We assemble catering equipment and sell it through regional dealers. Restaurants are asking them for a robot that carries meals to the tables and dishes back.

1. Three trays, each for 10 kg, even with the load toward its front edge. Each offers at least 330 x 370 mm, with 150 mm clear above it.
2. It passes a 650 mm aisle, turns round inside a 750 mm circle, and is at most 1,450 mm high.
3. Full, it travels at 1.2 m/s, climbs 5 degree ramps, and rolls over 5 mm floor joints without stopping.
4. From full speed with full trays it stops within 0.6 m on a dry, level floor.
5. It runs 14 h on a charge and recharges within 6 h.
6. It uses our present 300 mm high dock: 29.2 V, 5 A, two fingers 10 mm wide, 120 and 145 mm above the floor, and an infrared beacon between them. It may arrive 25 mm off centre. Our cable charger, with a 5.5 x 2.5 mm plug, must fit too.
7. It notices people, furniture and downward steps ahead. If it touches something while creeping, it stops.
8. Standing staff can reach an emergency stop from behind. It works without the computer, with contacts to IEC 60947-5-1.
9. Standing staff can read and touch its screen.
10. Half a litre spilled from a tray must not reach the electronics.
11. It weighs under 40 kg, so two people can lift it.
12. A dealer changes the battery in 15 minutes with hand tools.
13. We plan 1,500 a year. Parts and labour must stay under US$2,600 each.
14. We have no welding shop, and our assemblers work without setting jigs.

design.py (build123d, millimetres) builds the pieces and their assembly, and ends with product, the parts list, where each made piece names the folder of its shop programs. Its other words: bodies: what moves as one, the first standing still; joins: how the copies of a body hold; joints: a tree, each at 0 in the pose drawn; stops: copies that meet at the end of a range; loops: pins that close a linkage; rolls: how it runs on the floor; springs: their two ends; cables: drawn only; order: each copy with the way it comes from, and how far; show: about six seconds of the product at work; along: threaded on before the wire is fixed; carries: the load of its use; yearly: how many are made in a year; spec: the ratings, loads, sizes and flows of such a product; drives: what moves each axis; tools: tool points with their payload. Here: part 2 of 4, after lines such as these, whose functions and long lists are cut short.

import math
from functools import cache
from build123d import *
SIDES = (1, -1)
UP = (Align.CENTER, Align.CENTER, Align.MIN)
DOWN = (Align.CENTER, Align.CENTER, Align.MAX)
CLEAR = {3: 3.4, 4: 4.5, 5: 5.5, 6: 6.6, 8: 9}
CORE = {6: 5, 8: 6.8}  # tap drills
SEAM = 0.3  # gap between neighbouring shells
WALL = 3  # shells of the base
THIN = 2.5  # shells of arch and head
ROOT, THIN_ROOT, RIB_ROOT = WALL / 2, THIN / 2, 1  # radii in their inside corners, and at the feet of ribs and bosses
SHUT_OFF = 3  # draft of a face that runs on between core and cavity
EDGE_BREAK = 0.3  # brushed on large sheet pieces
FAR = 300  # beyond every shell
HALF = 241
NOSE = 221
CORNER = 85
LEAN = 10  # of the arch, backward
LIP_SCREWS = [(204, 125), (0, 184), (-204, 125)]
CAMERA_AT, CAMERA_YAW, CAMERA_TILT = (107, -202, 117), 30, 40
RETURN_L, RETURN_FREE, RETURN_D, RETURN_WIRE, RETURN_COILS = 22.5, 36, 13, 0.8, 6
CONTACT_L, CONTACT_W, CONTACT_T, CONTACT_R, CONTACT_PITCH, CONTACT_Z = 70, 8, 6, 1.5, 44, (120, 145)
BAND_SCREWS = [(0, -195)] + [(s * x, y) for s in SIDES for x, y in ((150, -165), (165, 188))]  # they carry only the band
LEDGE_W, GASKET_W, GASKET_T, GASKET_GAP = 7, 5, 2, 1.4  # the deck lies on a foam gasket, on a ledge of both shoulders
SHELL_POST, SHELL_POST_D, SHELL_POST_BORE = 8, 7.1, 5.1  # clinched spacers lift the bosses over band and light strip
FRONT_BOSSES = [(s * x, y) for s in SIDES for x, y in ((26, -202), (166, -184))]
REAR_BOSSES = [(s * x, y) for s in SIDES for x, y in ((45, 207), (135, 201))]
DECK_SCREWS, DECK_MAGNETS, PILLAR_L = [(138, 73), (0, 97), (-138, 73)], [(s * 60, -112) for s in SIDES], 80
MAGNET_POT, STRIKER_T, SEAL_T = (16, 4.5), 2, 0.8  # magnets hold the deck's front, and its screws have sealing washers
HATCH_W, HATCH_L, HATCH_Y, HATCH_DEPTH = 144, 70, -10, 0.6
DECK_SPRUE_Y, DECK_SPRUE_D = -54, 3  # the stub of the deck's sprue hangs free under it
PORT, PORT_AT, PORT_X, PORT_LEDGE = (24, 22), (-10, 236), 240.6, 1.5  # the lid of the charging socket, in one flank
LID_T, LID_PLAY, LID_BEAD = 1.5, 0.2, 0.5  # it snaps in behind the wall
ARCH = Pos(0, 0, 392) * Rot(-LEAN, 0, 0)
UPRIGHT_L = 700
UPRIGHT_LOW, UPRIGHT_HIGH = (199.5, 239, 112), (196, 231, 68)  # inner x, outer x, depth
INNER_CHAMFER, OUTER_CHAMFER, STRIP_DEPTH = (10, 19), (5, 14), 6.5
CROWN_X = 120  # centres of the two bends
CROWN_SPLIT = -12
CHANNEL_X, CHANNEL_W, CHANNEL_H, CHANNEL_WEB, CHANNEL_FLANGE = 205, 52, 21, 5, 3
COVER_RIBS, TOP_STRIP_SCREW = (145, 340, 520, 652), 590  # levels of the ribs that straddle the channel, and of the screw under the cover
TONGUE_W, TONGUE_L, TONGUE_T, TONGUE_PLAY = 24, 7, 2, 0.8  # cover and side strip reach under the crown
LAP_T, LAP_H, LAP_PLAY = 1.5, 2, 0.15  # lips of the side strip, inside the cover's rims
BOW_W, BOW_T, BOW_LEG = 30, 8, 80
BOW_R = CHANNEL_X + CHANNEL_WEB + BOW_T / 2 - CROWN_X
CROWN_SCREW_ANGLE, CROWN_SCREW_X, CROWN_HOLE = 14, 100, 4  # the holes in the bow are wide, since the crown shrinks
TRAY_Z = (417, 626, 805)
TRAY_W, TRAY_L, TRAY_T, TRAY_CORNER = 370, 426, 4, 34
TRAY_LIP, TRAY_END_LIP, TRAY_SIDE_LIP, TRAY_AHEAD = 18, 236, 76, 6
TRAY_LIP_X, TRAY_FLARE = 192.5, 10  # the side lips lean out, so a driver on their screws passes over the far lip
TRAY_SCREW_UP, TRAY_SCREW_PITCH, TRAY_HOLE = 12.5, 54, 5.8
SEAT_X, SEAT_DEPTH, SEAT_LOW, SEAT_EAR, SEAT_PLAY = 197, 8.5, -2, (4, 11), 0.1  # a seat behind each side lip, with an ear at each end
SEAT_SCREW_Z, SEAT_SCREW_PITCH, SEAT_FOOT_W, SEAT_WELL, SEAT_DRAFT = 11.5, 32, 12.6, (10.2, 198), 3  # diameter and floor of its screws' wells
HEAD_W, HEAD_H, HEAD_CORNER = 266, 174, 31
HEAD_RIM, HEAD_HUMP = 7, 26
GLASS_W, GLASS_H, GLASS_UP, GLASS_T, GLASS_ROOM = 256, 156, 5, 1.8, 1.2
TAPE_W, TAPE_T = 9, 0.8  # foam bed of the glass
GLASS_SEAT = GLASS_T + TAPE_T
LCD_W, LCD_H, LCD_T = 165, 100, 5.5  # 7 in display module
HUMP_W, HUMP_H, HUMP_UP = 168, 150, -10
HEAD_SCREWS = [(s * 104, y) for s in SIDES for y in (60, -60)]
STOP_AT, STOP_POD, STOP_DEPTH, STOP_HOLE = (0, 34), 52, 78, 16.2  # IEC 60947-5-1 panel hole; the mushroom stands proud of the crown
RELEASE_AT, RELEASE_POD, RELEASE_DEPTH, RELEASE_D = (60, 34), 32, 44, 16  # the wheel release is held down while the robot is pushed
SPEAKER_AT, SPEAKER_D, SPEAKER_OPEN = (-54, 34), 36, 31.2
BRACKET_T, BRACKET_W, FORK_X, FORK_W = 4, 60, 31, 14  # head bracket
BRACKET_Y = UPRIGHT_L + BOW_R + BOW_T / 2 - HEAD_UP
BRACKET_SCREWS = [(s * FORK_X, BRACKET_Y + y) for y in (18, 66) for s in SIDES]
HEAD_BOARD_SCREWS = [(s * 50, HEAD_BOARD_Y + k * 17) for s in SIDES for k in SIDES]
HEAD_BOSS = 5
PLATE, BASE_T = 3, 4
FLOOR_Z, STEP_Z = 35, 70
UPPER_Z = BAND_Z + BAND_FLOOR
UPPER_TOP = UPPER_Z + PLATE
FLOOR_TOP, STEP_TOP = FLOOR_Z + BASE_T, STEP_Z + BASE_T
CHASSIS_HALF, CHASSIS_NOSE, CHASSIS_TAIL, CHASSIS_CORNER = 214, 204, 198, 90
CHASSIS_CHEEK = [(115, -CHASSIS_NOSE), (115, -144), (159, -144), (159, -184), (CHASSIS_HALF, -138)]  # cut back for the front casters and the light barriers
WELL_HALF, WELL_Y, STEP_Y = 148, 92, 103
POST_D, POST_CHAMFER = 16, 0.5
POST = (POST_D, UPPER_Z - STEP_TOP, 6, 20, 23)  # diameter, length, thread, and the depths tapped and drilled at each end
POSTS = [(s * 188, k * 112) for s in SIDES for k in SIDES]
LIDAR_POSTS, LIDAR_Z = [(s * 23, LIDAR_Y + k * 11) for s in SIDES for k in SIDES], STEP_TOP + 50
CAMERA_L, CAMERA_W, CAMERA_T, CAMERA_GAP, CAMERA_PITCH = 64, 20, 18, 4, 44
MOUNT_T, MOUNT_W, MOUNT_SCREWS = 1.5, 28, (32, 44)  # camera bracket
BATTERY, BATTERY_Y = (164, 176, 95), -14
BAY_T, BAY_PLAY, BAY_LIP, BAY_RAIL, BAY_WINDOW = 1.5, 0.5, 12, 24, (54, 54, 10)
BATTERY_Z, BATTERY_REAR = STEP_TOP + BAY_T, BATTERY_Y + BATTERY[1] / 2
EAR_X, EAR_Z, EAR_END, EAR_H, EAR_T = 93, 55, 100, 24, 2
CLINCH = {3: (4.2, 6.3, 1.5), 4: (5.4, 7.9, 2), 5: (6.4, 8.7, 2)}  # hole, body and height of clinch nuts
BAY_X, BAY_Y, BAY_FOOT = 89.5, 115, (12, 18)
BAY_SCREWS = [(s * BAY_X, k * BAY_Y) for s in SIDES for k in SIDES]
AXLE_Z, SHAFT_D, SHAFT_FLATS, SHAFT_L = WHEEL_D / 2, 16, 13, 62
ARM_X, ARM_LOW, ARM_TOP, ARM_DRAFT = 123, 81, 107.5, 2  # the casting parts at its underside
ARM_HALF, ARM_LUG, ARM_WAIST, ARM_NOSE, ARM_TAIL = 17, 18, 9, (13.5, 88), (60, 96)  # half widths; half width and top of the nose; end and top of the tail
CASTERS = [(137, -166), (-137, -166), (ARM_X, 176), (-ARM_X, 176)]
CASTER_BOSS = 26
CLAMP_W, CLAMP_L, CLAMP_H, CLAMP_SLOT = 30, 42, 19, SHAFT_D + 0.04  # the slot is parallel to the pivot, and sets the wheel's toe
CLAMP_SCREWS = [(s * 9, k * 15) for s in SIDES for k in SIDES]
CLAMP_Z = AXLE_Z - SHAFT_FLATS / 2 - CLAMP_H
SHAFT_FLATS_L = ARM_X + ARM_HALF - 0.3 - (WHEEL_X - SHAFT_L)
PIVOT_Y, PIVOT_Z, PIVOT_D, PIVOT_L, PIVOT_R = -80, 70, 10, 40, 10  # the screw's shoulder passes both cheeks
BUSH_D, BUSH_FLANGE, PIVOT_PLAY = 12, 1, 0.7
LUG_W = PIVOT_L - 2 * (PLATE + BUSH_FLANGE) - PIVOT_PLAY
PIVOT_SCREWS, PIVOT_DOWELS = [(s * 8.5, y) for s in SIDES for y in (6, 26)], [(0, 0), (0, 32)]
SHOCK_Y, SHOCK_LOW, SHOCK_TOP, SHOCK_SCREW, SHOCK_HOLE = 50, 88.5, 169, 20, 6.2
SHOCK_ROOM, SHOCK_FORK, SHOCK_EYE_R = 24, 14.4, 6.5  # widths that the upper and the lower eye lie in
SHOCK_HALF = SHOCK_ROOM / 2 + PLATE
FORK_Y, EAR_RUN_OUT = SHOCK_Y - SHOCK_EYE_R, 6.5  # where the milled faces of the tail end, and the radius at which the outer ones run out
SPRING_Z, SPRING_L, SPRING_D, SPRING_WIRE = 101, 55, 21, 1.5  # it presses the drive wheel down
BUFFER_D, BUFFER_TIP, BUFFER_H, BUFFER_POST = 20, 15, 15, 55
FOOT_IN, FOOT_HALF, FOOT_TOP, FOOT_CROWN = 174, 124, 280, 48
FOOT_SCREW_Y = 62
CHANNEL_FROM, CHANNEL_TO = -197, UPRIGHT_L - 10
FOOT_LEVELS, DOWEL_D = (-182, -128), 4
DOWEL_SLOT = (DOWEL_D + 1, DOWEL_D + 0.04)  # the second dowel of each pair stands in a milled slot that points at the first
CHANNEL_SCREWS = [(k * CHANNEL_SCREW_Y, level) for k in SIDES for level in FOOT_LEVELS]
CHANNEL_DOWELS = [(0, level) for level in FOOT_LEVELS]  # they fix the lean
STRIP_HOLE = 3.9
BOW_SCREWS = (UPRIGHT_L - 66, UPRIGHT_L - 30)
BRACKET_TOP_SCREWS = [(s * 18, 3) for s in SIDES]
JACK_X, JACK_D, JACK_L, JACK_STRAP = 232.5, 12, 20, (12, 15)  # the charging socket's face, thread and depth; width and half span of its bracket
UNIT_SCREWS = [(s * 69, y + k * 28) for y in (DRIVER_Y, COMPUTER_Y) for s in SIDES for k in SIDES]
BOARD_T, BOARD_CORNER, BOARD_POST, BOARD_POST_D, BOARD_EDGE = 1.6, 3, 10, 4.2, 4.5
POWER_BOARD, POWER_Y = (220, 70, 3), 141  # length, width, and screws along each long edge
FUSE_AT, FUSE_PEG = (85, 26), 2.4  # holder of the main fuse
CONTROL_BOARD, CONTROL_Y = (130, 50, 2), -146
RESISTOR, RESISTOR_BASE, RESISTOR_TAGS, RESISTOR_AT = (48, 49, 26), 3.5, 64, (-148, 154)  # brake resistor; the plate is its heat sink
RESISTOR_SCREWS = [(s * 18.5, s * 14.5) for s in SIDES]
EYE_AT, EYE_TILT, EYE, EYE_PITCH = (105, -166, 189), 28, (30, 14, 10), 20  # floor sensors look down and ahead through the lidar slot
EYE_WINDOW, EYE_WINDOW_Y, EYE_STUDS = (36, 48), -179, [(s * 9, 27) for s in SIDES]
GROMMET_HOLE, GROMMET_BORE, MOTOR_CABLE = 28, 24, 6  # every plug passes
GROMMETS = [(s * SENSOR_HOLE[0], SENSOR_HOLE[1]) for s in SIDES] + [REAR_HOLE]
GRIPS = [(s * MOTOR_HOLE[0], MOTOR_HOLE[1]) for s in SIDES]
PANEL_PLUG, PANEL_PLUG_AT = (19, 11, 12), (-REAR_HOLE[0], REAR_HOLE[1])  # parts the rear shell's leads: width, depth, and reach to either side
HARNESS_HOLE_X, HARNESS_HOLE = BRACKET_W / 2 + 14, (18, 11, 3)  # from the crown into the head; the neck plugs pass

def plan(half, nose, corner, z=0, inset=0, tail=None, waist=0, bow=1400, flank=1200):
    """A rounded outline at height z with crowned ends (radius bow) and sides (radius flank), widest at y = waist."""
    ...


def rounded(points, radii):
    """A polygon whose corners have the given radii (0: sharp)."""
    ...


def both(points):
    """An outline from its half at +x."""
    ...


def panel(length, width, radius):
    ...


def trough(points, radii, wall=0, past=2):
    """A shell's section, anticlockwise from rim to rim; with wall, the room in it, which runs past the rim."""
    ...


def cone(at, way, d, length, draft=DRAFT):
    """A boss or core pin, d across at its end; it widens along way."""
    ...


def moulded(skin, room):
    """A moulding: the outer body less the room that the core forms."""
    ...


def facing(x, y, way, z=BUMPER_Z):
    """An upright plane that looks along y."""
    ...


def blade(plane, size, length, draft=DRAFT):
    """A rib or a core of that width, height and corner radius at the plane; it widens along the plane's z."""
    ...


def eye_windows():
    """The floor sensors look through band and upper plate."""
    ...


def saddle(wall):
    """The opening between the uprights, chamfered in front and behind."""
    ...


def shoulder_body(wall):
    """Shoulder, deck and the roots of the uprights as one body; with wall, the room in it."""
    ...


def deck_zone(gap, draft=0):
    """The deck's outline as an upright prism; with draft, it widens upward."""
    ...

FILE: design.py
def make_port_lid():
    """Its face lies on z = 0; a nail goes under the notch in its lower edge."""
    throat = (PORT[0] - 2 * PORT_LEDGE, PORT[1] - 2 * PORT_LEDGE)
    ring = lambda z, grow: Plane.XY.offset(z) * panel(throat[0] + 2 * grow, throat[1] + 2 * grow, 1.5 + grow)
    with BuildPart() as lid:
        with BuildSketch():
            RectangleRounded(PORT[0] - 2 * LID_PLAY, PORT[1] - 2 * LID_PLAY, 2)
            with Locations((0, -PORT[1] / 2)):
                RectangleRounded(7, PORT_LEDGE + 2 * LID_PLAY, 0.5, mode=Mode.SUBTRACT)
        extrude(amount=-LID_T)
        extrude(ring(-LID_T, 0), amount=WALL - LID_T + 0.1, dir=(0, 0, -1))
        loft([ring(-WALL - 0.1, LID_BEAD), ring(-WALL - 1.6, -0.3)], ruled=True)
        loft([ring(-LID_T, -1.3), ring(-WALL - 1.6, -1.2)], ruled=True, mode=Mode.SUBTRACT)
    return lid.part


PILLAR_TOP = UPPER_TOP + PILLAR_L
STRIKER_TOP = PILLAR_TOP + MAGNET_POT[1] + STRIKER_T


@cache
def deck_skin():
    with BuildPart() as field:
        extrude(Pos(0, HATCH_Y, PILLAR_TOP) * panel(HATCH_W, HATCH_L, 6), amount=40, dir=(0, 0, 1))
        add(shoulder_body(0).moved(Pos(0, 0, -HATCH_DEPTH)), mode=Mode.SUBTRACT)
    with BuildPart() as skin:
        add(shoulder_body(0))
        add(deck_zone(0), mode=Mode.INTERSECT)
        add(field.part, mode=Mode.SUBTRACT)  # a shallow field in the middle
        for x, y in DECK_SCREWS:
            add(cone((x, y, PILLAR_TOP + THIN), (0, 0, 1), 9.3, 40, 0.6), mode=Mode.SUBTRACT)  # screw well
    return skin.part


@cache
def deck_room():
    with BuildPart() as room:
        add(shoulder_body(WALL))
        with Locations(*[(x, y, PILLAR_TOP) for x, y in DECK_SCREWS]):
            Cone(6.5, 6.95, 40, align=UP, mode=Mode.SUBTRACT)
            Cylinder(CLEAR[4] / 2, THIN, align=UP)
        with Locations(*[(x, y, STRIKER_TOP) for x, y in DECK_MAGNETS]):
            Cone(4.2, 4.5, 20, align=UP, mode=Mode.SUBTRACT)
            Cylinder(2.5, 6, align=UP)  # seat of an M4 insert
            Cone(2.48, 2.2, 15.5, align=UP)
        add(cone((0, DECK_SPRUE_Y, PILLAR_TOP), (0, 0, 1), DECK_SPRUE_D, 40), mode=Mode.SUBTRACT)
    return room.part


def make_deck():
    return moulded(deck_skin(), deck_room())


def make_deck_gasket():
    """At its free thickness."""
    edge = (LEDGE_W - GASKET_W) / 2
    with BuildPart() as gasket:
        add(deck_zone(-edge))
        add(saddle(WALL + GASKET_T), mode=Mode.INTERSECT)
        add([deck_zone(-edge - GASKET_W), saddle(WALL)], mode=Mode.SUBTRACT)
    return gasket.part


# ---------------------------------------------------------------- uprights and crown


def tray_level(z):
    """How far up the arch the screws of a tray's seats lie."""
    return (z + SEAT_SCREW_Z - ARCH.position.Z) / math.cos(math.radians(LEAN))


def seat_places(pitch=SEAT_SCREW_PITCH):
    """y and z of a pair of places on each tray's seat, in the arch's frame: each pair lies level."""
    lean = math.radians(LEAN)
    return [(k * pitch / 2 * math.cos(lean), tray_level(z) + k * pitch / 2 * math.sin(lean)) for z in TRAY_Z for k in SIDES]


SEAT_FOOT_L, SEAT_FOOT_PITCH = (TRAY_SCREW_PITCH - SEAT_SCREW_PITCH) / 2, (TRAY_SCREW_PITCH + SEAT_SCREW_PITCH) / 2


def upright_at(level):
    """Inner x, outer x and depth of an upright."""
    return [low + (high - low) * level / UPRIGHT_L for low, high in zip(UPRIGHT_LOW, UPRIGHT_HIGH)]


def upright_body(outer, wall):
    """The cover (inner side) or the side strip (outer side) of the upright at +x; with wall, the room in it."""
    sections = []
    for level in (SEAM / 2 - wall, UPRIGHT_L - SEAM / 2 + wall):
        x0, x1, depth = upright_at(level)
        rim, half = x1 - STRIP_DEPTH, depth / 2
        if outer:
            side, radii = [(rim, half), (x1 - OUTER_CHAMFER[0], half - 0.1), (x1, half - OUTER_CHAMFER[1])], [0, 12]
            if wall:
                side, radii = [(rim - 2, half - wall), (rim + 0.2, half - wall - 0.3), (x1 - wall, half - OUTER_CHAMFER[1] - 1)], [0, 10]
            face = trough([(x, -y) for x, y in side] + side[::-1], radii + radii[::-1])
        else:
            draft = (rim - x0 - INNER_CHAMFER[0]) * math.tan(math.radians(SHUT_OFF)) if wall else 0.5
            side, radii = [(rim, half), (x0 + INNER_CHAMFER[0], half - draft), (x0, half - INNER_CHAMFER[1])], [3, 20]
            face = trough(side + [(x, -y) for x, y in side[::-1]], radii + radii[::-1], wall)
        sections.append(Plane.XY.offset(level) * face)
    with BuildPart() as body:
        loft(sections, ruled=True)
    return body.part


@cache
def cover_skin():
    with BuildPart() as skin:
        add(upright_body(False, 0))
        for z in TRAY_Z:  # wells for the screw heads, behind the trays' seats
            add(cone((CHANNEL_X - THIN, 0, tray_level(z)), (-1, 0, 0), 7.4, 12), mode=Mode.SUBTRACT)
    return skin.part


@cache
def cover_room(side):
    """Both covers are built at +x; the right one is turned half round, so its holes slant the other way."""
    with BuildPart() as room:
        add(upright_body(False, THIN))
        for z in TRAY_Z:
            add(cone((CHANNEL_X, 0, tray_level(z)), (-1, 0, 0), 11.5, 12), mode=Mode.SUBTRACT)
        with BuildSketch(Plane.YZ.offset(CHANNEL_X + CHANNEL_WEB)):
            with Locations(*[(0, tray_level(z)) for z in TRAY_Z]):
                Circle(2)
            with Locations(*[(side * y, z) for y, z in seat_places(SEAT_FOOT_PITCH)]):
                SlotCenterToCenter(SEAT_FOOT_L, SEAT_FOOT_W + 2 * SEAM, rotation=side * LEAN)  # the seats' feet pass
        extrude(amount=-12 - CHANNEL_WEB)
        add(cover_ribs(), mode=Mode.SUBTRACT)
    return room.part


def cover_ribs():
    """Ribs across the cover that lie on the channel's web and straddle its flanges."""
    with BuildPart() as ribs:
        for level in COVER_RIBS:
            tip = Plane((CHANNEL_X + 10, 0, level), x_dir=(0, 1, 0), z_dir=(-1, 0, 0))
            add(blade(tip, (UPRIGHT_LOW[2], 1.2, 0.3), 20, 0.6))
            add(blade(-tip.offset(10), (CHANNEL_W + 0.3, 10, 1), 11), mode=Mode.SUBTRACT)
    return ribs.part


def tongue_face(outer):
    """The x of a tongue's face toward the crown's wall, and the way from there into the upright."""
    way = -1 if outer else 1
    return UPRIGHT_HIGH[outer] + way * (THIN + TONGUE_PLAY), way


def tongue(outer):
    """Steps in behind the wall at the top of cover or side strip, and reaches under the crown."""
    face, way = tongue_face(outer)
    root, end = -TONGUE_PLAY - 0.6, -SEAM / 2
    with BuildPart() as tab:
        with BuildSketch(Plane.XZ):
            Polygon(*[(face + way * x, UPRIGHT_L + z) for x, z in ((root, end), (root, end - THIN), (TONGUE_T, end - THIN), (TONGUE_T, TONGUE_L), (0, TONGUE_L), (0, end))][::way], align=None)
        extrude(amount=TONGUE_W / 2, both=True)
    return tab.part


def upright_cover(side):
    with BuildPart() as cover:
        add(moulded(cover_skin(), cover_room(side)))
        add(tongue(False))
    return cover.part


def make_left_cover():
    return upright_cover(1)


def make_right_cover():
    return upright_cover(-1)


STRIP_LEVELS = [*map(tray_level, TRAY_Z), TOP_STRIP_SCREW]


@cache
def strip_bosses():
    """The side strip's bosses, which reach in to the channel's web."""
    with BuildPart() as bosses:
        for level in STRIP_LEVELS:
            length = upright_at(level)[1] - THIN - CHANNEL_X - CHANNEL_WEB
            with Locations(Plane((CHANNEL_X + CHANNEL_WEB, 0, level), z_dir=(1, 0, 0))):
                Cone(3.5, 3.7, length + 1, align=UP)
                Cone(1.45, 1.25, length - 0.5, align=UP, mode=Mode.SUBTRACT)
    return bosses.part


@cache
def strip_laps():
    with BuildPart() as laps:
        for s in SIDES:
            sections = []
            for level in (8, UPRIGHT_L - 8):
                _, x1, depth = upright_at(level)
                rim, y = x1 - STRIP_DEPTH, depth / 2 - THIN - LAP_PLAY - 0.05
                points = [(rim - LAP_H, y - 0.1), (rim - LAP_H, y - LAP_T + 0.1), (rim + 1.5, y - LAP_T), (rim + 1, y), (rim, y)]
                sections.append(Plane.XY.offset(level) * rounded([(x, s * y) for x, y in points], [0] * 5))
            loft(sections, ruled=True)
    return laps.part


def make_side_strip():
    with BuildPart() as strip:
        add(moulded(upright_body(True, 0), upright_body(True, THIN)))
        add([strip_bosses(), strip_laps(), tongue(True)])
    return strip.part


def crown_body(rear, wall):
    """The front or rear half of the crown, in the arch's frame; with wall, the room in it."""
    x0, x1, depth = UPRIGHT_HIGH
    way, half = (1 if rear else -1), depth / 2
    lean = 0.6 if rear else 0.15
    points = [(x1, CROWN_SPLIT), (x1 - lean, way * (half - OUTER_CHAMFER[1] + 1)), (x1 - OUTER_CHAMFER[0] - lean, way * half),
              (x0 + INNER_CHAMFER[0], way * half), (x0 + lean, way * (half - INNER_CHAMFER[1] + 2)), (x0, CROWN_SPLIT)]
    radii = [8, 3, 3, 8]
    section = Plane.XY.offset(UPRIGHT_L) * trough(points[::way], radii[::way], wall)
    bend = Axis((CROWN_X, 0, UPRIGHT_L), (0, -1, 0))
    with BuildPart() as crown:
        revolve(section, bend, 90)
        mirror(about=Plane.YZ)
        extrude(section.rotate(bend, 90), amount=2 * CROWN_X, dir=(-1, 0, 0))
    return crown.part


def crown_screws():
    """Where the four screws pass through the bow: x and z in the arch's frame."""
    a = math.radians(CROWN_SCREW_ANGLE)
    return [(s * x, UPRIGHT_L + z) for s in SIDES for x, z in ((CROWN_X + BOW_R * math.cos(a), BOW_R * math.sin(a)), (CROWN_SCREW_X, BOW_R))]


@cache
def crown_front_room():
    with BuildPart() as room:
        add(crown_body(False, THIN))
        for x, z in crown_screws():
            with Locations(Plane((x, -BOW_W / 2, z), z_dir=(0, -1, 0))):
                Cone(3.6, 3.9, 18, align=UP, mode=Mode.SUBTRACT)
                Cylinder(2, 4, align=UP)  # seat of an M3 insert
                Cone(1.9, 1.7, 16, align=UP)
        with BuildSketch(Plane.XZ.offset(UPRIGHT_HIGH[2] / 2 - 10)):  # the head bracket and the harness pass
            with Locations((0, UPRIGHT_L + BOW_R + BOW_T / 2 + BRACKET_T / 2)):
                RectangleRounded(BRACKET_W + 1, BRACKET_T + 0.6, 1)
            with Locations(*[(s * HARNESS_HOLE_X, UPRIGHT_L + BOW_R + 5.5) for s in SIDES]):
                RectangleRounded(*HARNESS_HOLE)
        extrude(amount=12)
    return room.part


def make_crown_front():
    return moulded(crown_body(False, 0), crown_front_room())


@cache
def crown_rear_skin():
    with BuildPart() as skin:
        add(crown_body(True, 0))
        for x, z in crown_screws():
            add(cone((x, BOW_W / 2 + THIN, z), (0, 1, 0), 6.2, 20), mode=Mode.SUBTRACT)
    return skin.part


@cache
def crown_rear_room():
    with BuildPart() as room:
        add(crown_body(True, THIN))
        for x, z in crown_screws():
            add(cone((x, BOW_W / 2, z), (0, 1, 0), 10, 20), mode=Mode.SUBTRACT)
            with Locations(Plane((x, BOW_W / 2, z), z_dir=(0, 1, 0))):
                Cylinder(CLEAR[3] / 2, THIN, align=UP)
    return room.part


def make_crown_rear():
    return moulded(crown_rear_skin(), crown_rear_room())


# ---------------------------------------------------------------- head


def head_outline(z, inset=0):
    return plan(HEAD_W / 2, HEAD_H / 2, HEAD_CORNER, z, inset, bow=2000, flank=700)


def glass_outline(z, inset=0):
    return plan(GLASS_W / 2, GLASS_H / 2, HEAD_CORNER - 4, z, inset, bow=2000, flank=700).moved(Pos(0, GLASS_UP, 0))


@cache
def bezel_skin():
    with BuildPart() as skin:
        extrude(head_outline(-HEAD_RIM), amount=HEAD_RIM, dir=(0, 0, 1), taper=2)
        fillet(skin.faces().sort_by(Axis.Z)[-1].edges(), 1.2)
        extrude(glass_outline(-GLASS_SEAT, -GLASS_ROOM), amount=GLASS_SEAT, dir=(0, 0, 1), mode=Mode.SUBTRACT)
    return skin.part


@cache
def bezel_room():
    with BuildPart() as room:
        extrude(head_outline(-HEAD_RIM - 1, THIN), amount=HEAD_RIM + 1 - GLASS_SEAT - 2, dir=(0, 0, 1), taper=2)
        with BuildSketch(Plane.XY.offset(-HEAD_RIM)):
            with Locations((0, GLASS_UP)):
                RectangleRounded(LCD_W + 2, LCD_H + 2, 1.5)
        extrude(amount=HEAD_RIM)
        with BuildSketch(Plane.XY.offset(-THIN)):  # the chin is cored
            with Locations((0, 7.5 - HEAD_H / 2)):
                SlotOverall(LCD_W, 6)
        extrude(amount=-THIN)
    return room.part


BEZEL_BOSS = 12.5


def bezel_bosses():
    with BuildPart() as bosses:
        with Locations(*[(x, y, -BEZEL_BOSS) for x, y in HEAD_SCREWS]):
            Cone(3, 3.2, BEZEL_BOSS - GLASS_SEAT - 1, align=UP)
            Cone(1.2, 1.1, BEZEL_BOSS - GLASS_SEAT - 1.5, align=UP, mode=Mode.SUBTRACT)
    return bosses.part


def make_head_bezel():
    with BuildPart() as bezel:
        add(moulded(bezel_skin(), bezel_room()))
        add(bezel_bosses())
    return bezel.part


def head_hump(wall):
    with BuildPart() as hump:
        with BuildSketch(Plane.XY.offset(-HEAD_RIM - 3)):
            with Locations((0, HUMP_UP)):
                RectangleRounded(HUMP_W - 2 * wall, HUMP_H - 2 * wall, 20 - wall)
        extrude(amount=HEAD_RIM + 3 - HEAD_HUMP + wall, taper=4)
        fillet(hump.faces().sort_by(Axis.Z)[0].edges(), 4 - wall)
    return hump.part

def hump_foot(rim, floor):
    """The blend round the hump, which runs out on the dish's bevel; rim and floor are that bevel's heights and insets."""
    with BuildPart() as foot:
        extrude(Plane.XY.offset(floor[0]) * panel(HEAD_W, HEAD_W, HEAD_CORNER), amount=THIN)
        add(head_hump(0))
        fillet(foot.faces().filter_by(Plane.XY).sort_by(Axis.Z)[1].inner_wires()[0].edges(), THIN_ROOT)
        loft([head_outline(*rim), head_outline(*(2 * low - high for low, high in zip(floor, rim)))], ruled=True, mode=Mode.INTERSECT)
    return foot.part


def head_back_body(wall):
    """A shallow dish with a hump for the board and a pod for each button; with wall, the room in it."""
    rows = [(-HEAD_RIM + wall, 0), (-HEAD_RIM - 5 + wall / 2, 0.4), (-HEAD_RIM - 9 + wall, 7 - wall * 0.7)]
    with BuildPart() as body:
        loft([head_outline(z, inset + wall) for z, inset in rows], ruled=True)
        if wall:
            fillet([edge for edge in body.edges() if abs(edge.center().Z - rows[1][0]) < 0.01], THIN_ROOT)
        add(head_hump(wall))
        for place, d, depth in ((STOP_AT, STOP_POD, STOP_DEPTH), (RELEASE_AT, RELEASE_POD, RELEASE_DEPTH)):
            with BuildPart():
                with Locations((*place, -depth + wall)):
                    pod = Cone(d / 2 - wall - 2, d / 2 - wall, depth - HEAD_HUMP + 6, align=UP)
                fillet(pod.faces().sort_by(Axis.Z)[0].edges(), 4 - wall)
        if not wall:
            add(hump_foot(*rows[1:]))
            fillet(body.faces().sort_by_distance((0, HUMP_UP, -HEAD_HUMP))[0].inner_wires().edges(), THIN_ROOT)
    return body.part


@cache
def head_back_room():
    floor = -HEAD_HUMP + THIN
    with BuildPart() as room:
        add(head_back_body(THIN))
        with Locations(*[(x, y, floor + HEAD_BOSS) for x, y in HEAD_BOARD_SCREWS]):
            Cone(2.7, 2.5, HEAD_BOSS + 1, align=DOWN, mode=Mode.SUBTRACT)
            Cylinder(0.9, HEAD_BOSS + 0.8, align=DOWN)
        with Locations(*[(x, y, floor + HEAD_BOSS) for x, y in BRACKET_SCREWS]):
            Cone(4.7, 4.5, HEAD_BOSS + 1, align=DOWN, mode=Mode.SUBTRACT)
            Cylinder(2.5, HEAD_BOSS + 0.5, align=DOWN)  # seat of an M4 insert
        with Locations(*[(x, y, -BEZEL_BOSS) for x, y in HEAD_SCREWS]):
            Cone(4.2, 4, 2, align=DOWN, mode=Mode.SUBTRACT)
            Cylinder(CLEAR[3] / 2 - 0.1, 5, align=DOWN)
        with BuildSketch(Plane.XY.offset(floor + 1)):
            with Locations((0, BRACKET_Y + BRACKET_T / 2)):
                RectangleRounded(BRACKET_W + 1, BRACKET_T + 0.6, 1)
            with Locations(*[(s * HARNESS_HOLE_X, BRACKET_Y + 2.5) for s in SIDES]):
                RectangleRounded(*HARNESS_HOLE)
            with Locations(SPEAKER_AT):
                for k, length in enumerate((14, 24, 27, 24, 14)):
                    with Locations((0, (k - 2) * 5.5)):
                        SlotOverall(length, 2.5)
        extrude(amount=-THIN - 2)
        with Locations((*SPEAKER_AT, floor)):
            Cylinder(SPEAKER_OPEN / 2, 1, align=DOWN)  # room for the cone
        with Locations((*STOP_AT, -STOP_DEPTH)):
            Cylinder(STOP_HOLE / 2, 4 * THIN)
        with Locations((*RELEASE_AT, -RELEASE_DEPTH)):
            Cylinder(RELEASE_D / 2 + 0.1, 4 * THIN)  # 16 mm push button
    return room.part


def make_head_back():
    return moulded(head_back_body(0), head_back_room())


def make_cover_glass():
    with BuildPart() as glass:
        extrude(glass_outline(-GLASS_T), amount=GLASS_T, dir=(0, 0, 1))
    return glass.part


def make_glass_tape():
    with BuildPart() as tape:
        extrude(glass_outline(-GLASS_SEAT, 1), amount=TAPE_T, dir=(0, 0, 1))
        extrude(glass_outline(-GLASS_SEAT, 1 + TAPE_W), amount=TAPE_T, dir=(0, 0, 1), mode=Mode.SUBTRACT)
    return tape.part


# ---------------------------------------------------------------- sheet metal


def folded(points, t):
    """The section of bent sheet: points follow one face, the metal lies to their left, and each bend has an inner radius of t."""
    line = [Vector(*p) for p in points]
    ways = [(b - a).normalized() for a, b in zip(line, line[1:])]
    normals = [Vector(-w.Y, w.X) for w in ways]
    shifts = [normals[0], *((a + b) / (1 + a.dot(b)) for a, b in zip(normals, normals[1:])), normals[-1]]
    radii = [0, *(2 * t if a.cross(b).Z > 0 else t for a, b in zip(ways, ways[1:])), 0]
    other = [(p + s * t) for p, s in zip(line, shifts)]
    return rounded([(p.X, p.Y) for p in line + other[::-1]], radii + [r and 3 * t - r for r in radii[::-1]])


def brushed(blank, t):
    """A sheet piece whose outline and windows have their edges broken on both faces."""
    with BuildPart() as sheet:
        add(blank)
        skins = sheet.faces().filter_by(lambda face: face.area > t * sum(edge.length for edge in face.edges()) / 2)
        cut = (sheet.faces() - skins).edges()
        chamfer([edge for edge in skins.edges() if edge in cut and not edge.is_closed], EDGE_BREAK)
    return sheet.part


def camera_foot(side):
    """On the bottom plate under a camera; its y points away from the line of sight."""
    return Pos(side * CAMERA_AT[0], CAMERA_AT[1], STEP_TOP) * Rot(0, 0, side * CAMERA_YAW)


def eye_foot(side):
    """On the upper plate under a floor sensor."""
    return Pos(side * EYE_AT[0], EYE_AT[1], UPPER_TOP)


ARMS = [(s * ARM_X, 0) for s in SIDES]
PIVOT_SEATS, PIVOT_PINS = ([(arm + x, PIVOT_Y + y) for arm, _ in ARMS for x, y in places] for places in (PIVOT_SCREWS, PIVOT_DOWELS))
LIPS = [(x, k * y) for k in (-1, 1) for x, y in LIP_SCREWS]


def bottom_blank():
    half = [(FAR, STEP_Z), (WELL_Y + BASE_T, STEP_Z), (WELL_Y + BASE_T, FLOOR_Z)]
    outline = [(34, -CHASSIS_NOSE + 10), (34, -CHASSIS_NOSE), *CHASSIS_CHEEK, (CHASSIS_HALF, -STEP_Y), (WELL_HALF, -STEP_Y), (WELL_HALF, STEP_Y), (CHASSIS_HALF, STEP_Y), (CHASSIS_HALF, CHASSIS_TAIL)]
    radii = [3, 3, 3, 20, 20, 4, 10, 5, 2, 2, 5, CHASSIS_CORNER]
    with BuildPart() as plate:
        extrude(Plane.YZ * folded(both(half)[::-1], BASE_T), amount=FAR, both=True)
        extrude(rounded(both(outline), radii + radii[::-1]), amount=FAR, dir=(0, 0, 1), mode=Mode.INTERSECT)
        with BuildSketch():
            with GridLocations(90, 80, 2, 2):
                RectangleRounded(74, 62, 10)
            with Locations((0, 150)):
                RectangleRounded(130, 40, 10)
            with Locations(*CASTERS[2:]):
                Circle(CLEAR[8] / 2)
            with Locations(*POSTS):
                Circle(CLEAR[6] / 2)
            with Locations(*PIVOT_SEATS):
                Circle(5 / 2)
            with Locations(*PIVOT_PINS):
                Circle(DOWEL_D / 2)  # H7
            with Locations(*ARMS, *BAY_SCREWS, *LIPS):
                Circle(4 / 2)
            with Locations(*[tuple((camera_foot(s) * Pos(0, y)).position)[:2] for s in SIDES for y in MOUNT_SCREWS]):
                Circle(4 / 2)
            with Locations(*LIDAR_POSTS):
                Circle(3 / 2)
        extrude(amount=FAR, mode=Mode.SUBTRACT)
    return plate.part


def make_bottom_plate():
    return brushed(bottom_blank(), BASE_T)


def board_holes(size, y=0):
    length, width, count = size
    return [((length - 2 * BOARD_EDGE) * (0.5 - n / (count - 1)), y + k * (width / 2 - BOARD_EDGE)) for n in range(count) for k in SIDES]


BOARD_SCREWS = board_holes(POWER_BOARD, POWER_Y) + board_holes(CONTROL_BOARD, CONTROL_Y)
PILLARS = DECK_MAGNETS + DECK_SCREWS
EYE_SEATS = [(s * EYE_AT[0] + x, EYE_AT[1] + y) for s in SIDES for x, y in EYE_STUDS]
RESISTOR_SEATS = [(RESISTOR_AT[0] + x, RESISTOR_AT[1] + y) for x, y in RESISTOR_SCREWS]
UPPER_STUDS = UNIT_SCREWS + RESISTOR_SEATS + EYE_SEATS + PILLARS
FOOT_SCREWS = [(x, math.copysign(FOOT_SCREW_Y, y)) for x, y in POSTS]
SHOCK_SCREWS = [(s * ARM_X, SHOCK_Y + k * SHOCK_SCREW) for s in SIDES for k in SIDES]
CLAMP_SEATS = [(arm + x, y) for arm, _ in ARMS for x, y in CLAMP_SCREWS]


def make_upper_plate():
    """Its threads are clinched studs, nuts and standoffs. A key passes through it to the motors' clamp screws."""
    with BuildPart() as plate:
        with BuildSketch():
            add(plan(HALF, NOSE, CORNER, inset=5))
            for d, places in ((CLEAR[6], POSTS + FOOT_SCREWS), (SHELL_POST_D, FRONT_BOSSES + REAR_BOSSES), (GROMMET_HOLE, GROMMETS + GRIPS), (8, CLAMP_SEATS),
                              (5, SHOCK_SCREWS), (4, UPPER_STUDS + ARMS), (BOARD_POST_D, BOARD_SCREWS), (CLINCH[3][0], BAND_SCREWS)):
                with Locations(*places):
                    Circle(d / 2, mode=Mode.SUBTRACT)
            add(eye_windows(), mode=Mode.SUBTRACT)
            with Locations(PANEL_PLUG_AT):
                RectangleRounded(PANEL_PLUG[0] + 0.2, PANEL_PLUG[1] + 0.2, 1, mode=Mode.SUBTRACT)
        extrude(amount=PLATE)
    return plate.part


def tapped_post(d, length, thread, tapped, drilled):
    with BuildPart() as post:
        Cylinder(d / 2, length, align=UP)
        chamfer(post.edges().filter_by(GeomType.CIRCLE), POST_CHAMFER)
        with Locations(Plane.XY.offset(length), -Plane.XY):
            Hole(thread / 2, tapped)
            Hole(CORE[thread] / 2, drilled)
    return post.part


def make_post():
    return tapped_post(*POST)


def make_battery_bay():
    """A channel in which the pack slides: low rails lead it in and span the well, lips hold it down, and its ears are screwed to the tabs."""
    wall, top, face = BATTERY[0] / 2 + BAY_PLAY, BAY_T + BATTERY[2] + 2 * BAY_PLAY, BATTERY_REAR - EAR_T
    end, ear = face - 2 * BAY_T - 1, BAY_T + EAR_Z
    waist, foot, near, far = wall - BAY_T - 1, BAY_X + BAY_FOOT[0] / 2, BAY_Y - BAY_FOOT[1] / 2, BAY_Y + BAY_FOOT[1] / 2
    reach = near - 3
    with BuildPart() as bay:
        extrude(Plane.XZ * folded(both([(wall - BAY_LIP, top), (wall, top), (wall, BAY_T)]), BAY_T), amount=reach, both=True)
        flank = rounded([(-reach, 0), (reach, 0), (reach, BAY_RAIL), (end, BAY_RAIL), (end, FAR), (-reach, FAR)], [0, 0, 6, 6, 0, 0])
        extrude(Plane.YZ * flank, amount=FAR, both=True, mode=Mode.INTERSECT)
        extrude(rounded(both([(foot, -far), (foot, -near), (waist, -near), (waist, near), (foot, near), (foot, far)]), [3] * 12), amount=BAY_T, dir=(0, 0, 1))
        tab = extrude(Plane.XY.offset(ear) * folded([(EAR_END, face), (wall, face), (wall, end - 2)], BAY_T), amount=EAR_H / 2, both=True)
        mirror(tab, Plane.YZ)
        with Locations(*[facing(s * EAR_X, face, 1, ear) for s in SIDES]):
            Hole(CLINCH[4][0] / 2, BAY_T)
        with Locations(*[(x, y, BAY_T) for x, y in BAY_SCREWS]):
            Hole(CLEAR[4] / 2, BAY_T)
        with BuildSketch(Plane.YZ):
            with Locations(((end - reach) / 2, top / 2)), GridLocations(BAY_WINDOW[0] + 20, 0, 2, 1):
                RectangleRounded(*BAY_WINDOW)
        extrude(amount=FAR, both=True, mode=Mode.SUBTRACT)
    return bay.part


def make_floor_bracket():
    tilt = math.radians(EYE_TILT)
    y, z = EYE[2] * math.cos(tilt), EYE_AT[2] - UPPER_TOP + EYE[2] * math.sin(tilt)
    slope = lambda s: (y - s * math.sin(tilt), z + s * math.cos(tilt))
    face = Plane((0, y, z), x_dir=(1, 0, 0), z_dir=(0, -math.cos(tilt), -math.sin(tilt)))
    with BuildPart() as bracket:
        extrude(Plane.YZ * folded([slope(EYE[1] / 2), slope(-z / math.cos(tilt)), (EYE_STUDS[0][1] + 7, 0)], MOUNT_T), amount=EYE[0] / 2, both=True)
        with BuildSketch(face):
            with GridLocations(EYE_PITCH, 0, 2, 1):
                Circle(CLEAR[3] / 2)
        extrude(amount=-MOUNT_T, mode=Mode.SUBTRACT)
        with Locations(*[(*stud, MOUNT_T) for stud in EYE_STUDS]):
            Hole(CLEAR[4] / 2, MOUNT_T)
    return bracket.part


def make_camera_bracket():
    tilt = math.radians(CAMERA_TILT)
    back = CAMERA_GAP + CAMERA_T
    slope = lambda s: (back * math.cos(tilt) + s * math.sin(tilt), CAMERA_AT[2] - STEP_TOP - back * math.sin(tilt) + s * math.cos(tilt))
    face = Plane((0, *slope(0)), x_dir=(1, 0, 0), z_dir=(0, -math.cos(tilt), math.sin(tilt)))
    with BuildPart() as bracket:
        extrude(Plane.YZ * folded([slope(8), slope(-13), (slope(-13)[0], 0), (MOUNT_SCREWS[1] + 7, 0)], MOUNT_T), amount=MOUNT_W / 2, both=True)
        with BuildSketch(face):
            RectangleRounded(CAMERA_PITCH + 12, 16, 3)
            with GridLocations(CAMERA_PITCH, 0, 2, 1):
                Circle(CLEAR[3] / 2, mode=Mode.SUBTRACT)
        extrude(amount=-MOUNT_T)
        with Locations(*[(0, y, MOUNT_T) for y in MOUNT_SCREWS]):
            Hole(CLEAR[4] / 2, MOUNT_T)
    return bracket.part


def make_socket_bracket():
    """A bridge over the channel's web, between its two rear screws; the socket's face lies on z = 0."""
    width, span = JACK_STRAP
    rise, pitch = JACK_X - CHANNEL_X - CHANNEL_WEB - MOUNT_T, FOOT_LEVELS[1] - FOOT_LEVELS[0]
    with BuildPart() as bracket:
        extrude(Plane.XZ * folded(both([(pitch / 2 + 7, -rise), (span, -rise), (span, 0)]), MOUNT_T), amount=width / 2, both=True)
        with BuildSketch():
            RectangleRounded(JACK_D + 8, JACK_D + 7, 2)
        extrude(amount=-MOUNT_T)
        Hole(JACK_D / 2 + 0.1, MOUNT_T)
        with Locations((0, 0, -rise)), GridLocations(pitch, 0, 2, 1):
            Hole(CLEAR[6] / 2, MOUNT_T)
    return bracket.part


# ---------------------------------------------------------------- suspension


def arm_casting(side, stock=0):
    """The rocker as it leaves the die, with that stock on the caster's seat. Its nose is cranked outward."""
    nose, caster_y, (half, low), (tail, high) = side * (CASTERS[0][0] - ARM_X), CASTERS[0][1], ARM_NOSE, ARM_TAIL
    saddle, lug = CLAMP_L / 2 + 1, PIVOT_R + 5
    flank = [(ARM_HALF, tail), (ARM_HALF, -saddle), (ARM_WAIST, -saddle - 10), (ARM_WAIST, PIVOT_Y + lug + 12), (ARM_LUG, PIVOT_Y + lug + 2), (ARM_LUG, PIVOT_Y - lug)]
    tip = [(nose - half, caster_y + 2 * half), (nose - half, caster_y - half), (nose + half, caster_y - half), (nose + half, caster_y + 2 * half)]
    radii = [4, 6, 6, 6, 6, 20, 20, half - 0.5]
    outline = Plane.XY.offset(ARM_LOW) * rounded([(-x, y) for x, y in flank] + tip + flank[::-1], radii + radii[::-1])
    ridge = [(FAR, high), (saddle + 6, high), (saddle, ARM_TOP), (PIVOT_Y - lug, ARM_TOP), (caster_y, low), (-FAR, low), (-FAR, 0), (FAR, 0)]
    bottom = PIVOT_Z - PIVOT_R
    with BuildPart() as arm:
        extrude(outline, amount=ARM_TOP - ARM_LOW, dir=(0, 0, 1), taper=ARM_DRAFT)
        extrude(Plane.YZ * rounded(ridge, [0, 4, 3, 20, 20, 0, 0, 0]), amount=FAR, both=True, mode=Mode.INTERSECT)
        with BuildPart():
            extrude(outline, amount=ARM_LOW - bottom, dir=(0, 0, -1), taper=ARM_DRAFT)
            eye = both([(PIVOT_R - 0.3, bottom), (PIVOT_R + 0.5, ARM_LOW), (2 * lug, ARM_LOW), (2 * lug, ARM_TOP)])
            extrude(Plane.YZ * Pos(PIVOT_Y, 0) * rounded(eye, [PIVOT_R - 1, 3, 0, 0, 0, 0, 3, PIVOT_R - 1]), amount=FAR, both=True, mode=Mode.INTERSECT)
        add(cone((nose, caster_y, STEP_Z - stock), (0, 0, 1), CASTER_BOSS - 1 - 2 * stock * math.tan(math.radians(ARM_DRAFT)), ARM_LOW - STEP_Z + stock, ARM_DRAFT))
    return arm.part


def suspension_arm(side):
    """The motor's shaft lies in a slot across it, the front caster is screwed into its nose, and the damper stands in its tail."""
    with BuildPart() as arm:
        add(arm_casting(side))
        with Locations((0, 0, AXLE_Z + SHAFT_FLATS / 2)):
            Box(FAR, CLAMP_SLOT, SHAFT_D, align=DOWN, mode=Mode.SUBTRACT)
        with Locations(*[(s * (LUG_W / 2 + PIVOT_R), PIVOT_Y, ARM_LOW) for s in SIDES]):  # the bushes' flanges seat here
            Box(2 * PIVOT_R, 4 * PIVOT_R, 3 * PIVOT_R, align=DOWN, mode=Mode.SUBTRACT)
        with BuildSketch(Plane.XY.offset(ARM_LOW)):
            with Locations((0, ARM_TAIL[0])):
                SlotCenterToCenter(2 * (ARM_TAIL[0] - FORK_Y), SHOCK_FORK, rotation=90)
                with GridLocations(2 * (SHOCK_HALF + EAR_RUN_OUT), 0, 2, 1):
                    SlotCenterToCenter(2 * (ARM_TAIL[0] - FORK_Y), 2 * EAR_RUN_OUT, rotation=90)
        extrude(amount=ARM_TOP, mode=Mode.SUBTRACT)
        for y, z, d in ((PIVOT_Y, PIVOT_Z, BUSH_D), (SHOCK_Y, SHOCK_LOW, SHOCK_HOLE)):  # the bushes' bore is H7
            with Locations(Plane((ARM_HALF, y, z), z_dir=(1, 0, 0))):
                Hole(d / 2)
        with Locations(*[(x, y, ARM_TOP) for x, y in CLAMP_SCREWS]):
            Hole(CLEAR[6] / 2)
        with Locations((side * (CASTERS[0][0] - ARM_X), CASTERS[0][1], ARM_TOP)):
            Hole(8 / 2)
    return arm.part


def make_left_suspension_arm():
    return suspension_arm(1)


def make_right_suspension_arm():
    return suspension_arm(-1)


PIVOT_SLOT = Plane((*PIVOT_DOWELS[1], PLATE), x_dir=(0, 1, 0), z_dir=(0, 0, 1))


def make_pivot_bracket():
    """It is dowelled to the floor of the well, and both cheeks are reamed in line."""
    rise, front, rear = PIVOT_Z - FLOOR_TOP, PIVOT_DOWELS[0][1] - 6, PIVOT_DOWELS[1][1] + 6
    cheek = [(front, 0), (rear, 0), (rear, 3 * PLATE), (PIVOT_R / 2, rise + PIVOT_R - 1), (1 - PIVOT_R, rise + PIVOT_R - 1), (1 - PIVOT_R, rise - PIVOT_R), (front, 3 * PLATE)]
    with BuildPart() as bracket:
        extrude(Plane.XZ * folded(both([(PIVOT_L / 2, 2 * rise), (PIVOT_L / 2, 0)])[::-1], PLATE), amount=FAR, both=True)
        extrude(Plane.YZ * rounded(cheek, [0, 0, 4, PIVOT_R, PIVOT_R - 2, PIVOT_R, PIVOT_R]), amount=FAR, both=True, mode=Mode.INTERSECT)
        with Locations(Plane((PIVOT_L / 2, 0, rise), z_dir=(1, 0, 0))):
            Hole(PIVOT_D / 2)  # H7
        for d, places in ((CLEAR[5], PIVOT_SCREWS), (DOWEL_D, PIVOT_DOWELS[:1])):  # the dowel's hole is H7
            with Locations(*[(x, y, PLATE) for x, y in places]):
                Hole(d / 2, PLATE)
        with BuildSketch(PIVOT_SLOT):
            SlotOverall(*DOWEL_SLOT)
        extrude(amount=-PLATE, mode=Mode.SUBTRACT)
    return bracket.part


def make_shock_bracket():
    drop = UPPER_Z - SHOCK_TOP
    with BuildPart() as bracket:
        extrude(Plane.XZ * folded(both([(SHOCK_HALF, -40), (SHOCK_HALF, 0)]), PLATE), amount=11, both=True)
        with BuildSketch(Plane.YZ):
            add(rounded([(-11, 0), (-11, -drop - 9), (11, -drop - 9), (11, 0)], [0, 6, 6, 0]))
            with Locations((0, -drop)):
                Circle(SHOCK_HOLE / 2, mode=Mode.SUBTRACT)
        extrude(amount=FAR, both=True, mode=Mode.INTERSECT)
        with BuildSketch():
            RectangleRounded(SHOCK_ROOM - 2 * PLATE - 2, 2 * SHOCK_SCREW + 16, 5)
            with GridLocations(0, 2 * SHOCK_SCREW, 1, 2):
                Circle(CLEAR[5] / 2, mode=Mode.SUBTRACT)
        extrude(amount=-PLATE)
    return bracket.part


def make_clamp_cap():
    """It presses the flats of a motor's shaft into the rocker's slot."""
    with BuildPart() as cap:
        Box(CLAMP_W, CLAMP_L, CLAMP_H, align=UP)
        with Locations(*[(x, y, CLAMP_H) for x, y in CLAMP_SCREWS]):
            Hole(6 / 2)
    return cap.part


def coil(outer, wire, length):
    with BuildPart() as spring:
        Cylinder(outer / 2, length, align=UP)
        Hole(outer / 2 - wire)
    return spring.part


def make_suspension_spring():
    return coil(SPRING_D, SPRING_WIRE, SPRING_L)


def make_bumper_spring():
    return coil(RETURN_D, RETURN_WIRE, RETURN_L)


def arm_stop(face, tip):
    """How far the rocker has raised its tail when its face at that height meets the edge of a buffer's tip."""
    reach, rise = BUFFER_TIP / 2 - PIVOT_Y, tip - PIVOT_Z
    return round(math.degrees(math.atan2(rise, reach) - math.asin((face - PIVOT_Z) / math.hypot(reach, rise))), 2)


def damper_at(angle):
    """The damper's swing and stroke with the rocker at that angle."""
    eye = Vector(0, SHOCK_Y - PIVOT_Y, SHOCK_LOW - PIVOT_Z).rotate(Axis.X, angle) + (0, PIVOT_Y - SHOCK_Y, PIVOT_Z - SHOCK_TOP)
    return math.degrees(math.atan2(eye.Y, -eye.Z)), SHOCK_TOP - SHOCK_LOW - eye.length


ARM_RANGE = [arm_stop(CLAMP_Z, FLOOR_TOP + BUFFER_H), arm_stop(ARM_TOP, UPPER_Z - BUFFER_POST - BUFFER_H)]
DAMPER_SWING, DAMPER_STROKE = ([round(min(ends) - 0.1, 1), round(max(ends) + 0.1, 1)] for ends in zip(*map(damper_at, ARM_RANGE)))


# ---------------------------------------------------------------- arch frame and trays


def in_arch(x, y, z):
    return (ARCH * Pos(x, y, z)).position


def on_foot(y, level, way):
    """The y and z on an arch foot of a place on the channel, which leans either way."""
    place = in_arch(0, y, level)
    return way * place.Y, place.Z - UPPER_TOP


FOOT_SLOTS = [Plane((CHANNEL_X - PLATE, *on_foot(*CHANNEL_DOWELS[1], k)), x_dir=Vector(0, 0, 1).rotate(Axis.X, -k * LEAN), z_dir=(-1, 0, 0)) for k in SIDES]


def make_arch_foot():
    """Drilled for the channel leaning either way, so both sides share it."""
    top = FOOT_TOP - UPPER_TOP
    with BuildPart() as foot:
        extrude(Plane.XZ * folded([(FOOT_IN, 0), (CHANNEL_X, 0), (CHANNEL_X, top)], PLATE), amount=FOOT_HALF, both=True)
        with BuildSketch(Plane.YZ):
            add(rounded(both([(FOOT_HALF, 0), (FOOT_HALF, 22), (FOOT_CROWN, top)]), [0, 8, 10, 10, 8, 0]))
            for d, places in ((CLEAR[6], CHANNEL_SCREWS), (DOWEL_D, CHANNEL_DOWELS[:1])):  # the lower dowel's holes are H7
                with Locations(*[on_foot(y, z, k) for y, z in places for k in SIDES]):
                    Circle(d / 2, mode=Mode.SUBTRACT)
        extrude(amount=FAR, mode=Mode.INTERSECT)
        with BuildSketch(*FOOT_SLOTS):
            SlotOverall(*DOWEL_SLOT)
        extrude(amount=-PLATE, mode=Mode.SUBTRACT)
        with Locations(*[(x, y, PLATE) for x, y in POSTS + FOOT_SCREWS if x > 0]):
            Hole(CLEAR[6] / 2, PLATE)
    return foot.part


CHANNEL_SECTION = [(CHANNEL_X + x, y) for y, x in both([(CHANNEL_W / 2, 0), (CHANNEL_W / 2, CHANNEL_H), (CHANNEL_W / 2 - CHANNEL_FLANGE, CHANNEL_H), (CHANNEL_W / 2 - CHANNEL_FLANGE, CHANNEL_WEB)])]
CHANNEL_RADII = [2, 1, 1, 2, 2, 1, 1, 2]


def make_left_channel():
    with BuildPart() as channel:
        extrude(Plane.XY.offset(CHANNEL_FROM) * rounded(CHANNEL_SECTION, CHANNEL_RADII), amount=CHANNEL_TO - CHANNEL_FROM, dir=(0, 0, 1))
        with BuildSketch(Plane.YZ.offset(CHANNEL_X)):
            for d, places in ((CLEAR[6], CHANNEL_SCREWS), (DOWEL_D, CHANNEL_DOWELS), (CLINCH[5][0], seat_places()), (5, [(0, z) for z in BOW_SCREWS]), (STRIP_HOLE, [(0, z) for z in STRIP_LEVELS])):
                with Locations(*places):
                    Circle(d / 2)
        extrude(amount=CHANNEL_WEB, mode=Mode.SUBTRACT)
    return channel.part


def make_right_channel():
    with BuildPart() as channel:
        add(mirror(make_left_channel(), Plane.YZ, mode=Mode.PRIVATE))
    return channel.part


def make_crown_bow():
    out, top = CROWN_X + BOW_R + BOW_T / 2, UPRIGHT_L + BOW_R + BOW_T / 2
    points = both([(out - BOW_T, top - BOW_T), (out - BOW_T, UPRIGHT_L - BOW_LEG), (out, UPRIGHT_L - BOW_LEG), (out, top)])
    radii = [BOW_R - BOW_T / 2, 0, 0, BOW_R + BOW_T / 2]
    with BuildPart() as bow:
        extrude(Plane.XZ * rounded(points, radii + radii[::-1]), amount=BOW_W / 2, both=True)
        with Locations(*[Plane((s * out, 0, z), z_dir=(s, 0, 0)) for s in SIDES for z in BOW_SCREWS]):
            Hole(CLEAR[5] / 2, BOW_T)
        with Locations(*[(x, y, top) for x, y in BRACKET_TOP_SCREWS]):
            Hole(CLEAR[4] / 2, BOW_T)
        with Locations(*[Plane((x, BOW_W / 2, z), z_dir=(0, 1, 0)) for x, z in crown_screws()]):
            Hole(CROWN_HOLE / 2, BOW_W)
    return bow.part


BRACKET_FACE = -HEAD_HUMP + THIN + HEAD_BOSS


def make_head_bracket():
    """In the head's frame."""
    behind = lambda y: -HEAD_HUMP - UPRIGHT_HIGH[2] / 2 - y
    with BuildPart() as bracket:
        extrude(Plane.YZ * folded([(BRACKET_Y + 25, BRACKET_FACE + BRACKET_T), (BRACKET_Y, BRACKET_FACE + BRACKET_T), (BRACKET_Y, behind(BOW_W / 2 - 2))], BRACKET_T), amount=BRACKET_W / 2, both=True)
        inner, outer, top = FORK_X - FORK_W / 2, FORK_X + FORK_W / 2, BRACKET_SCREWS[-1][1] + FORK_W / 2
        fork = both([(outer, BRACKET_Y + 10), (outer, top), (inner, top), (inner, STOP_AT[1] - 16)])
        extrude(Plane.XY.offset(BRACKET_FACE) * rounded(fork, [4] * 8), amount=BRACKET_T, dir=(0, 0, 1))  # passes the stop button's leads
        with Locations(*[(x, y, BRACKET_FACE + BRACKET_T) for x, y in BRACKET_SCREWS]):
            Hole(CLEAR[4] / 2, BRACKET_T)
        with Locations(*[Plane((x, BRACKET_Y + BRACKET_T, behind(y)), z_dir=(0, 1, 0)) for x, y in BRACKET_TOP_SCREWS]):
            Hole(4 / 2, BRACKET_T)
    return bracket.part


def lip_face(reach, flare):
    """The outer face of a lip at y = reach, from its foot: y runs up the lip, and z points into the tray."""
    return Plane(Pos(0, reach) * Rot(90 - flare, 0, 0))


def tray_lip(reach, length, flare=0):
    """A lip bent up at y = reach."""
    face = lip_face(reach, flare)
    top = face.from_local_coords((0, TRAY_LIP, 0))
    with BuildPart() as lip:
        extrude(Plane.YZ * folded([(reach - 3 * TRAY_T, 0), (reach, 0), (top.Y, top.Z)], TRAY_T), amount=length / 2, both=True)
        extrude(face * rounded(both([(length / 2, -TRAY_LIP), (length / 2, 2 * TRAY_T + 1.5), (length / 2 - 6, TRAY_LIP)]), [0, 0, 7, 7, 0, 0]), amount=FAR, both=True, mode=Mode.INTERSECT)
    return lip.part


def tray_screws():
    """Where the screws pass the outer face of the side lip at +x; z points into the tray."""
    return [Rot(0, 0, -90) * lip_face(TRAY_LIP_X, TRAY_FLARE).location * Pos(k * TRAY_SCREW_PITCH / 2, TRAY_SCREW_UP) for k in SIDES]

def tray_blank():
    with BuildPart() as tray:
        with BuildSketch():
            RectangleRounded(TRAY_W, TRAY_L, TRAY_CORNER)
            with GridLocations(0, TRAY_L, 1, 2):  # bend reliefs beside the end lips
                RectangleRounded(TRAY_END_LIP + 2 * TRAY_T, 5 * TRAY_T + 1, 1.4, mode=Mode.SUBTRACT)
        extrude(amount=TRAY_T)
        with PolarLocations(0, 2):
            add(tray_lip(TRAY_L / 2, TRAY_END_LIP))
        with Locations((0, TRAY_AHEAD)), PolarLocations(0, 2, 90):
            add(tray_lip(TRAY_LIP_X, TRAY_SIDE_LIP, TRAY_FLARE))
        with Locations((0, TRAY_AHEAD)), PolarLocations(0, 2), Locations(*tray_screws()):
            Hole(TRAY_HOLE / 2, TRAY_T)
    return tray.part


def make_tray():
    return brushed(tray_blank(), TRAY_T)


def seat_casting():
    """A cradle for the side lip at +x, on two feet that pass the cover."""
    back, half, (ear_w, ear_top) = Plane.YZ.offset(SEAT_X), TRAY_SIDE_LIP / 2 + SEAT_PLAY, SEAT_EAR
    with BuildPart() as cradle:
        with BuildSketch(back):
            Polygon(*both([(half, -TRAY_LIP), (half, ear_top / 2), (half + ear_w / 2, ear_top), (2 * half, ear_top), (2 * half, 2 * TRAY_LIP)]), align=None)
        extrude(amount=-2 * SEAT_DEPTH, taper=-SEAT_DRAFT)
        top = lip_face(TRAY_LIP_X, TRAY_FLARE).from_local_coords((0, 2 * TRAY_LIP, 0))
        extrude(Plane.XZ * rounded([(0, 0), (TRAY_LIP_X, 0), (top.Y, top.Z), (0, top.Z)], [0, 2 * TRAY_T, 0, 0]), amount=FAR, both=True, mode=Mode.INTERSECT)
    with BuildPart() as seat:
        with BuildSketch(back):
            with Locations((0, (TRAY_LIP + SEAT_LOW) / 2)):
                RectangleRounded(2 * (half + ear_w), TRAY_LIP - SEAT_LOW, 3)
        extrude(amount=-SEAT_DEPTH, taper=SEAT_DRAFT)
        add(cradle.part, mode=Mode.SUBTRACT)
        with BuildSketch(back):
            with Locations((0, SEAT_SCREW_Z)), GridLocations(SEAT_FOOT_PITCH, 0, 2, 1):
                SlotCenterToCenter(SEAT_FOOT_L, SEAT_FOOT_W)
        extrude(amount=CHANNEL_X - SEAT_X, taper=SEAT_DRAFT)
        add(seat_wells(), mode=Mode.SUBTRACT)
        for k in SIDES:
            add(cone((SEAT_WELL[1], k * SEAT_SCREW_PITCH / 2, SEAT_SCREW_Z), (1, 0, 0), CLEAR[5], SEAT_DEPTH, SEAT_DRAFT + 1), mode=Mode.SUBTRACT)
            add(cone((SEAT_WELL[1] + 0.5, k * TRAY_SCREW_PITCH / 2, SEAT_SCREW_Z - 0.5), (1, 0, 0), 2.5, SEAT_DEPTH, SEAT_DRAFT + 1), mode=Mode.SUBTRACT)  # cored, and drilled out later
    return seat.part


def seat_wells():
    return [cone((SEAT_WELL[1], k * SEAT_SCREW_PITCH / 2, SEAT_SCREW_Z), (-1, 0, 0), SEAT_WELL[0], SEAT_DEPTH, SEAT_DRAFT + 1) for k in SIDES]


def make_tray_seat():
    with BuildPart() as seat:
        add(seat_casting())
        with Locations(*tray_screws()):
            Hole(5 / 2, 2 * SEAT_DEPTH)
    return seat.part


def make_charge_contact():
    with BuildPart() as bar:
        extrude(Plane.YZ * panel(CONTACT_W, CONTACT_T, CONTACT_R), amount=CONTACT_L / 2, both=True)
        with Locations(*[(s * CONTACT_PITCH / 2, 0, CONTACT_T / 2) for s in SIDES]):
            Hole(3 / 2)
    return bar.part


def bare_board(size):
    with BuildPart() as board:
        with BuildSketch():
            RectangleRounded(*size[:2], BOARD_CORNER)
            with Locations(*board_holes(size)):
                Circle(3.2 / 2, mode=Mode.SUBTRACT)
        extrude(amount=BOARD_T)
    return board.part


def make_power_board():
    with BuildPart() as board:
        add(bare_board(POWER_BOARD))
        with Locations((*FUSE_AT, BOARD_T)):
            Hole(FUSE_PEG / 2)
    return board.part


def make_control_board():
    return bare_board(CONTROL_BOARD)


# ---------------------------------------------------------------- bought units


def turned(*profile):
    """A body of revolution about z through (radius, z) points."""
    with BuildPart() as body:
        with BuildSketch(Plane.XZ):
            Polygon(*profile, align=None)
        revolve(axis=Axis.Z)
    return body.part


def ring(outer, inner, z0, z1):
    return turned((inner / 2, z0), (outer / 2, z0), (outer / 2, z1), (inner / 2, z1))


# The hub motor's z points outward along the axle
RIM_D, MAGNET_D, HUB_W, BEARING_D, BEARING_BORE, BEARING_W = 140, 122, 44, 35, 17, 10


def make_motor_stator():
    """Hollow shaft with two flats, whose shoulder seats on the clamp; spider and a wound core of 27 teeth."""
    with BuildPart() as stator:
        add(turned((4, -SHAFT_L), (SHAFT_D / 2 - 0.5, -SHAFT_L), (SHAFT_D / 2, -SHAFT_L + 0.5), (SHAFT_D / 2, -HUB_W / 2 - 1), (BEARING_BORE / 2, -HUB_W / 2 - 1), (BEARING_BORE / 2, -8), (11, -8), (11, -2),
                   (36, -2), (36, -10), (42, -10), (42, 10), (36, 10), (36, 2), (11, 2), (11, 8), (BEARING_BORE / 2, 8), (BEARING_BORE / 2, 18), (0, 18), (0, -4), (4, -4)))
        with PolarLocations(50.5, 27):
            Box(19, 8, 22)
        with Locations(*[(0, s * (SHAFT_FLATS / 2 + 2), -SHAFT_L) for s in SIDES]):
            Box(SHAFT_D, 4, SHAFT_FLATS_L, align=UP, mode=Mode.SUBTRACT)
    return stator.part


def make_motor_rotor():
    """Rim with the magnet ring, closed on the outer side."""
    with BuildPart() as rotor:
        add(turned((0, HUB_W / 2), (22, HUB_W / 2), (28, 19), (RIM_D / 2, 19), (RIM_D / 2, -16), (MAGNET_D / 2 + 3, -16), (MAGNET_D / 2 + 3, -11), (MAGNET_D / 2, -11), (MAGNET_D / 2, 11), (MAGNET_D / 2 + 3, 11),
                   (MAGNET_D / 2 + 3, 15.5), (22, 15.5), (22, 8), (BEARING_D / 2, 8), (BEARING_D / 2, 18), (15, 18), (15, 19), (0, 19)))
    return rotor.part


def make_motor_cover():
    """Inner cover with the lip seal and six screw heads."""
    with BuildPart() as cover:
        add(turned((BEARING_BORE / 2 + 0.1, -HUB_W / 2), (22, -HUB_W / 2), (28, -19), (RIM_D / 2, -19), (RIM_D / 2, -16), (22, -16), (22, -8), (BEARING_D / 2, -8), (BEARING_D / 2, -18), (15, -18), (15, -19), (BEARING_BORE / 2 + 0.1, -19)))
        with Locations((0, 0, -19)), PolarLocations(RIM_D / 2 - 4.5, 6):
            Cylinder(3.5, 2, align=DOWN)
    return cover.part
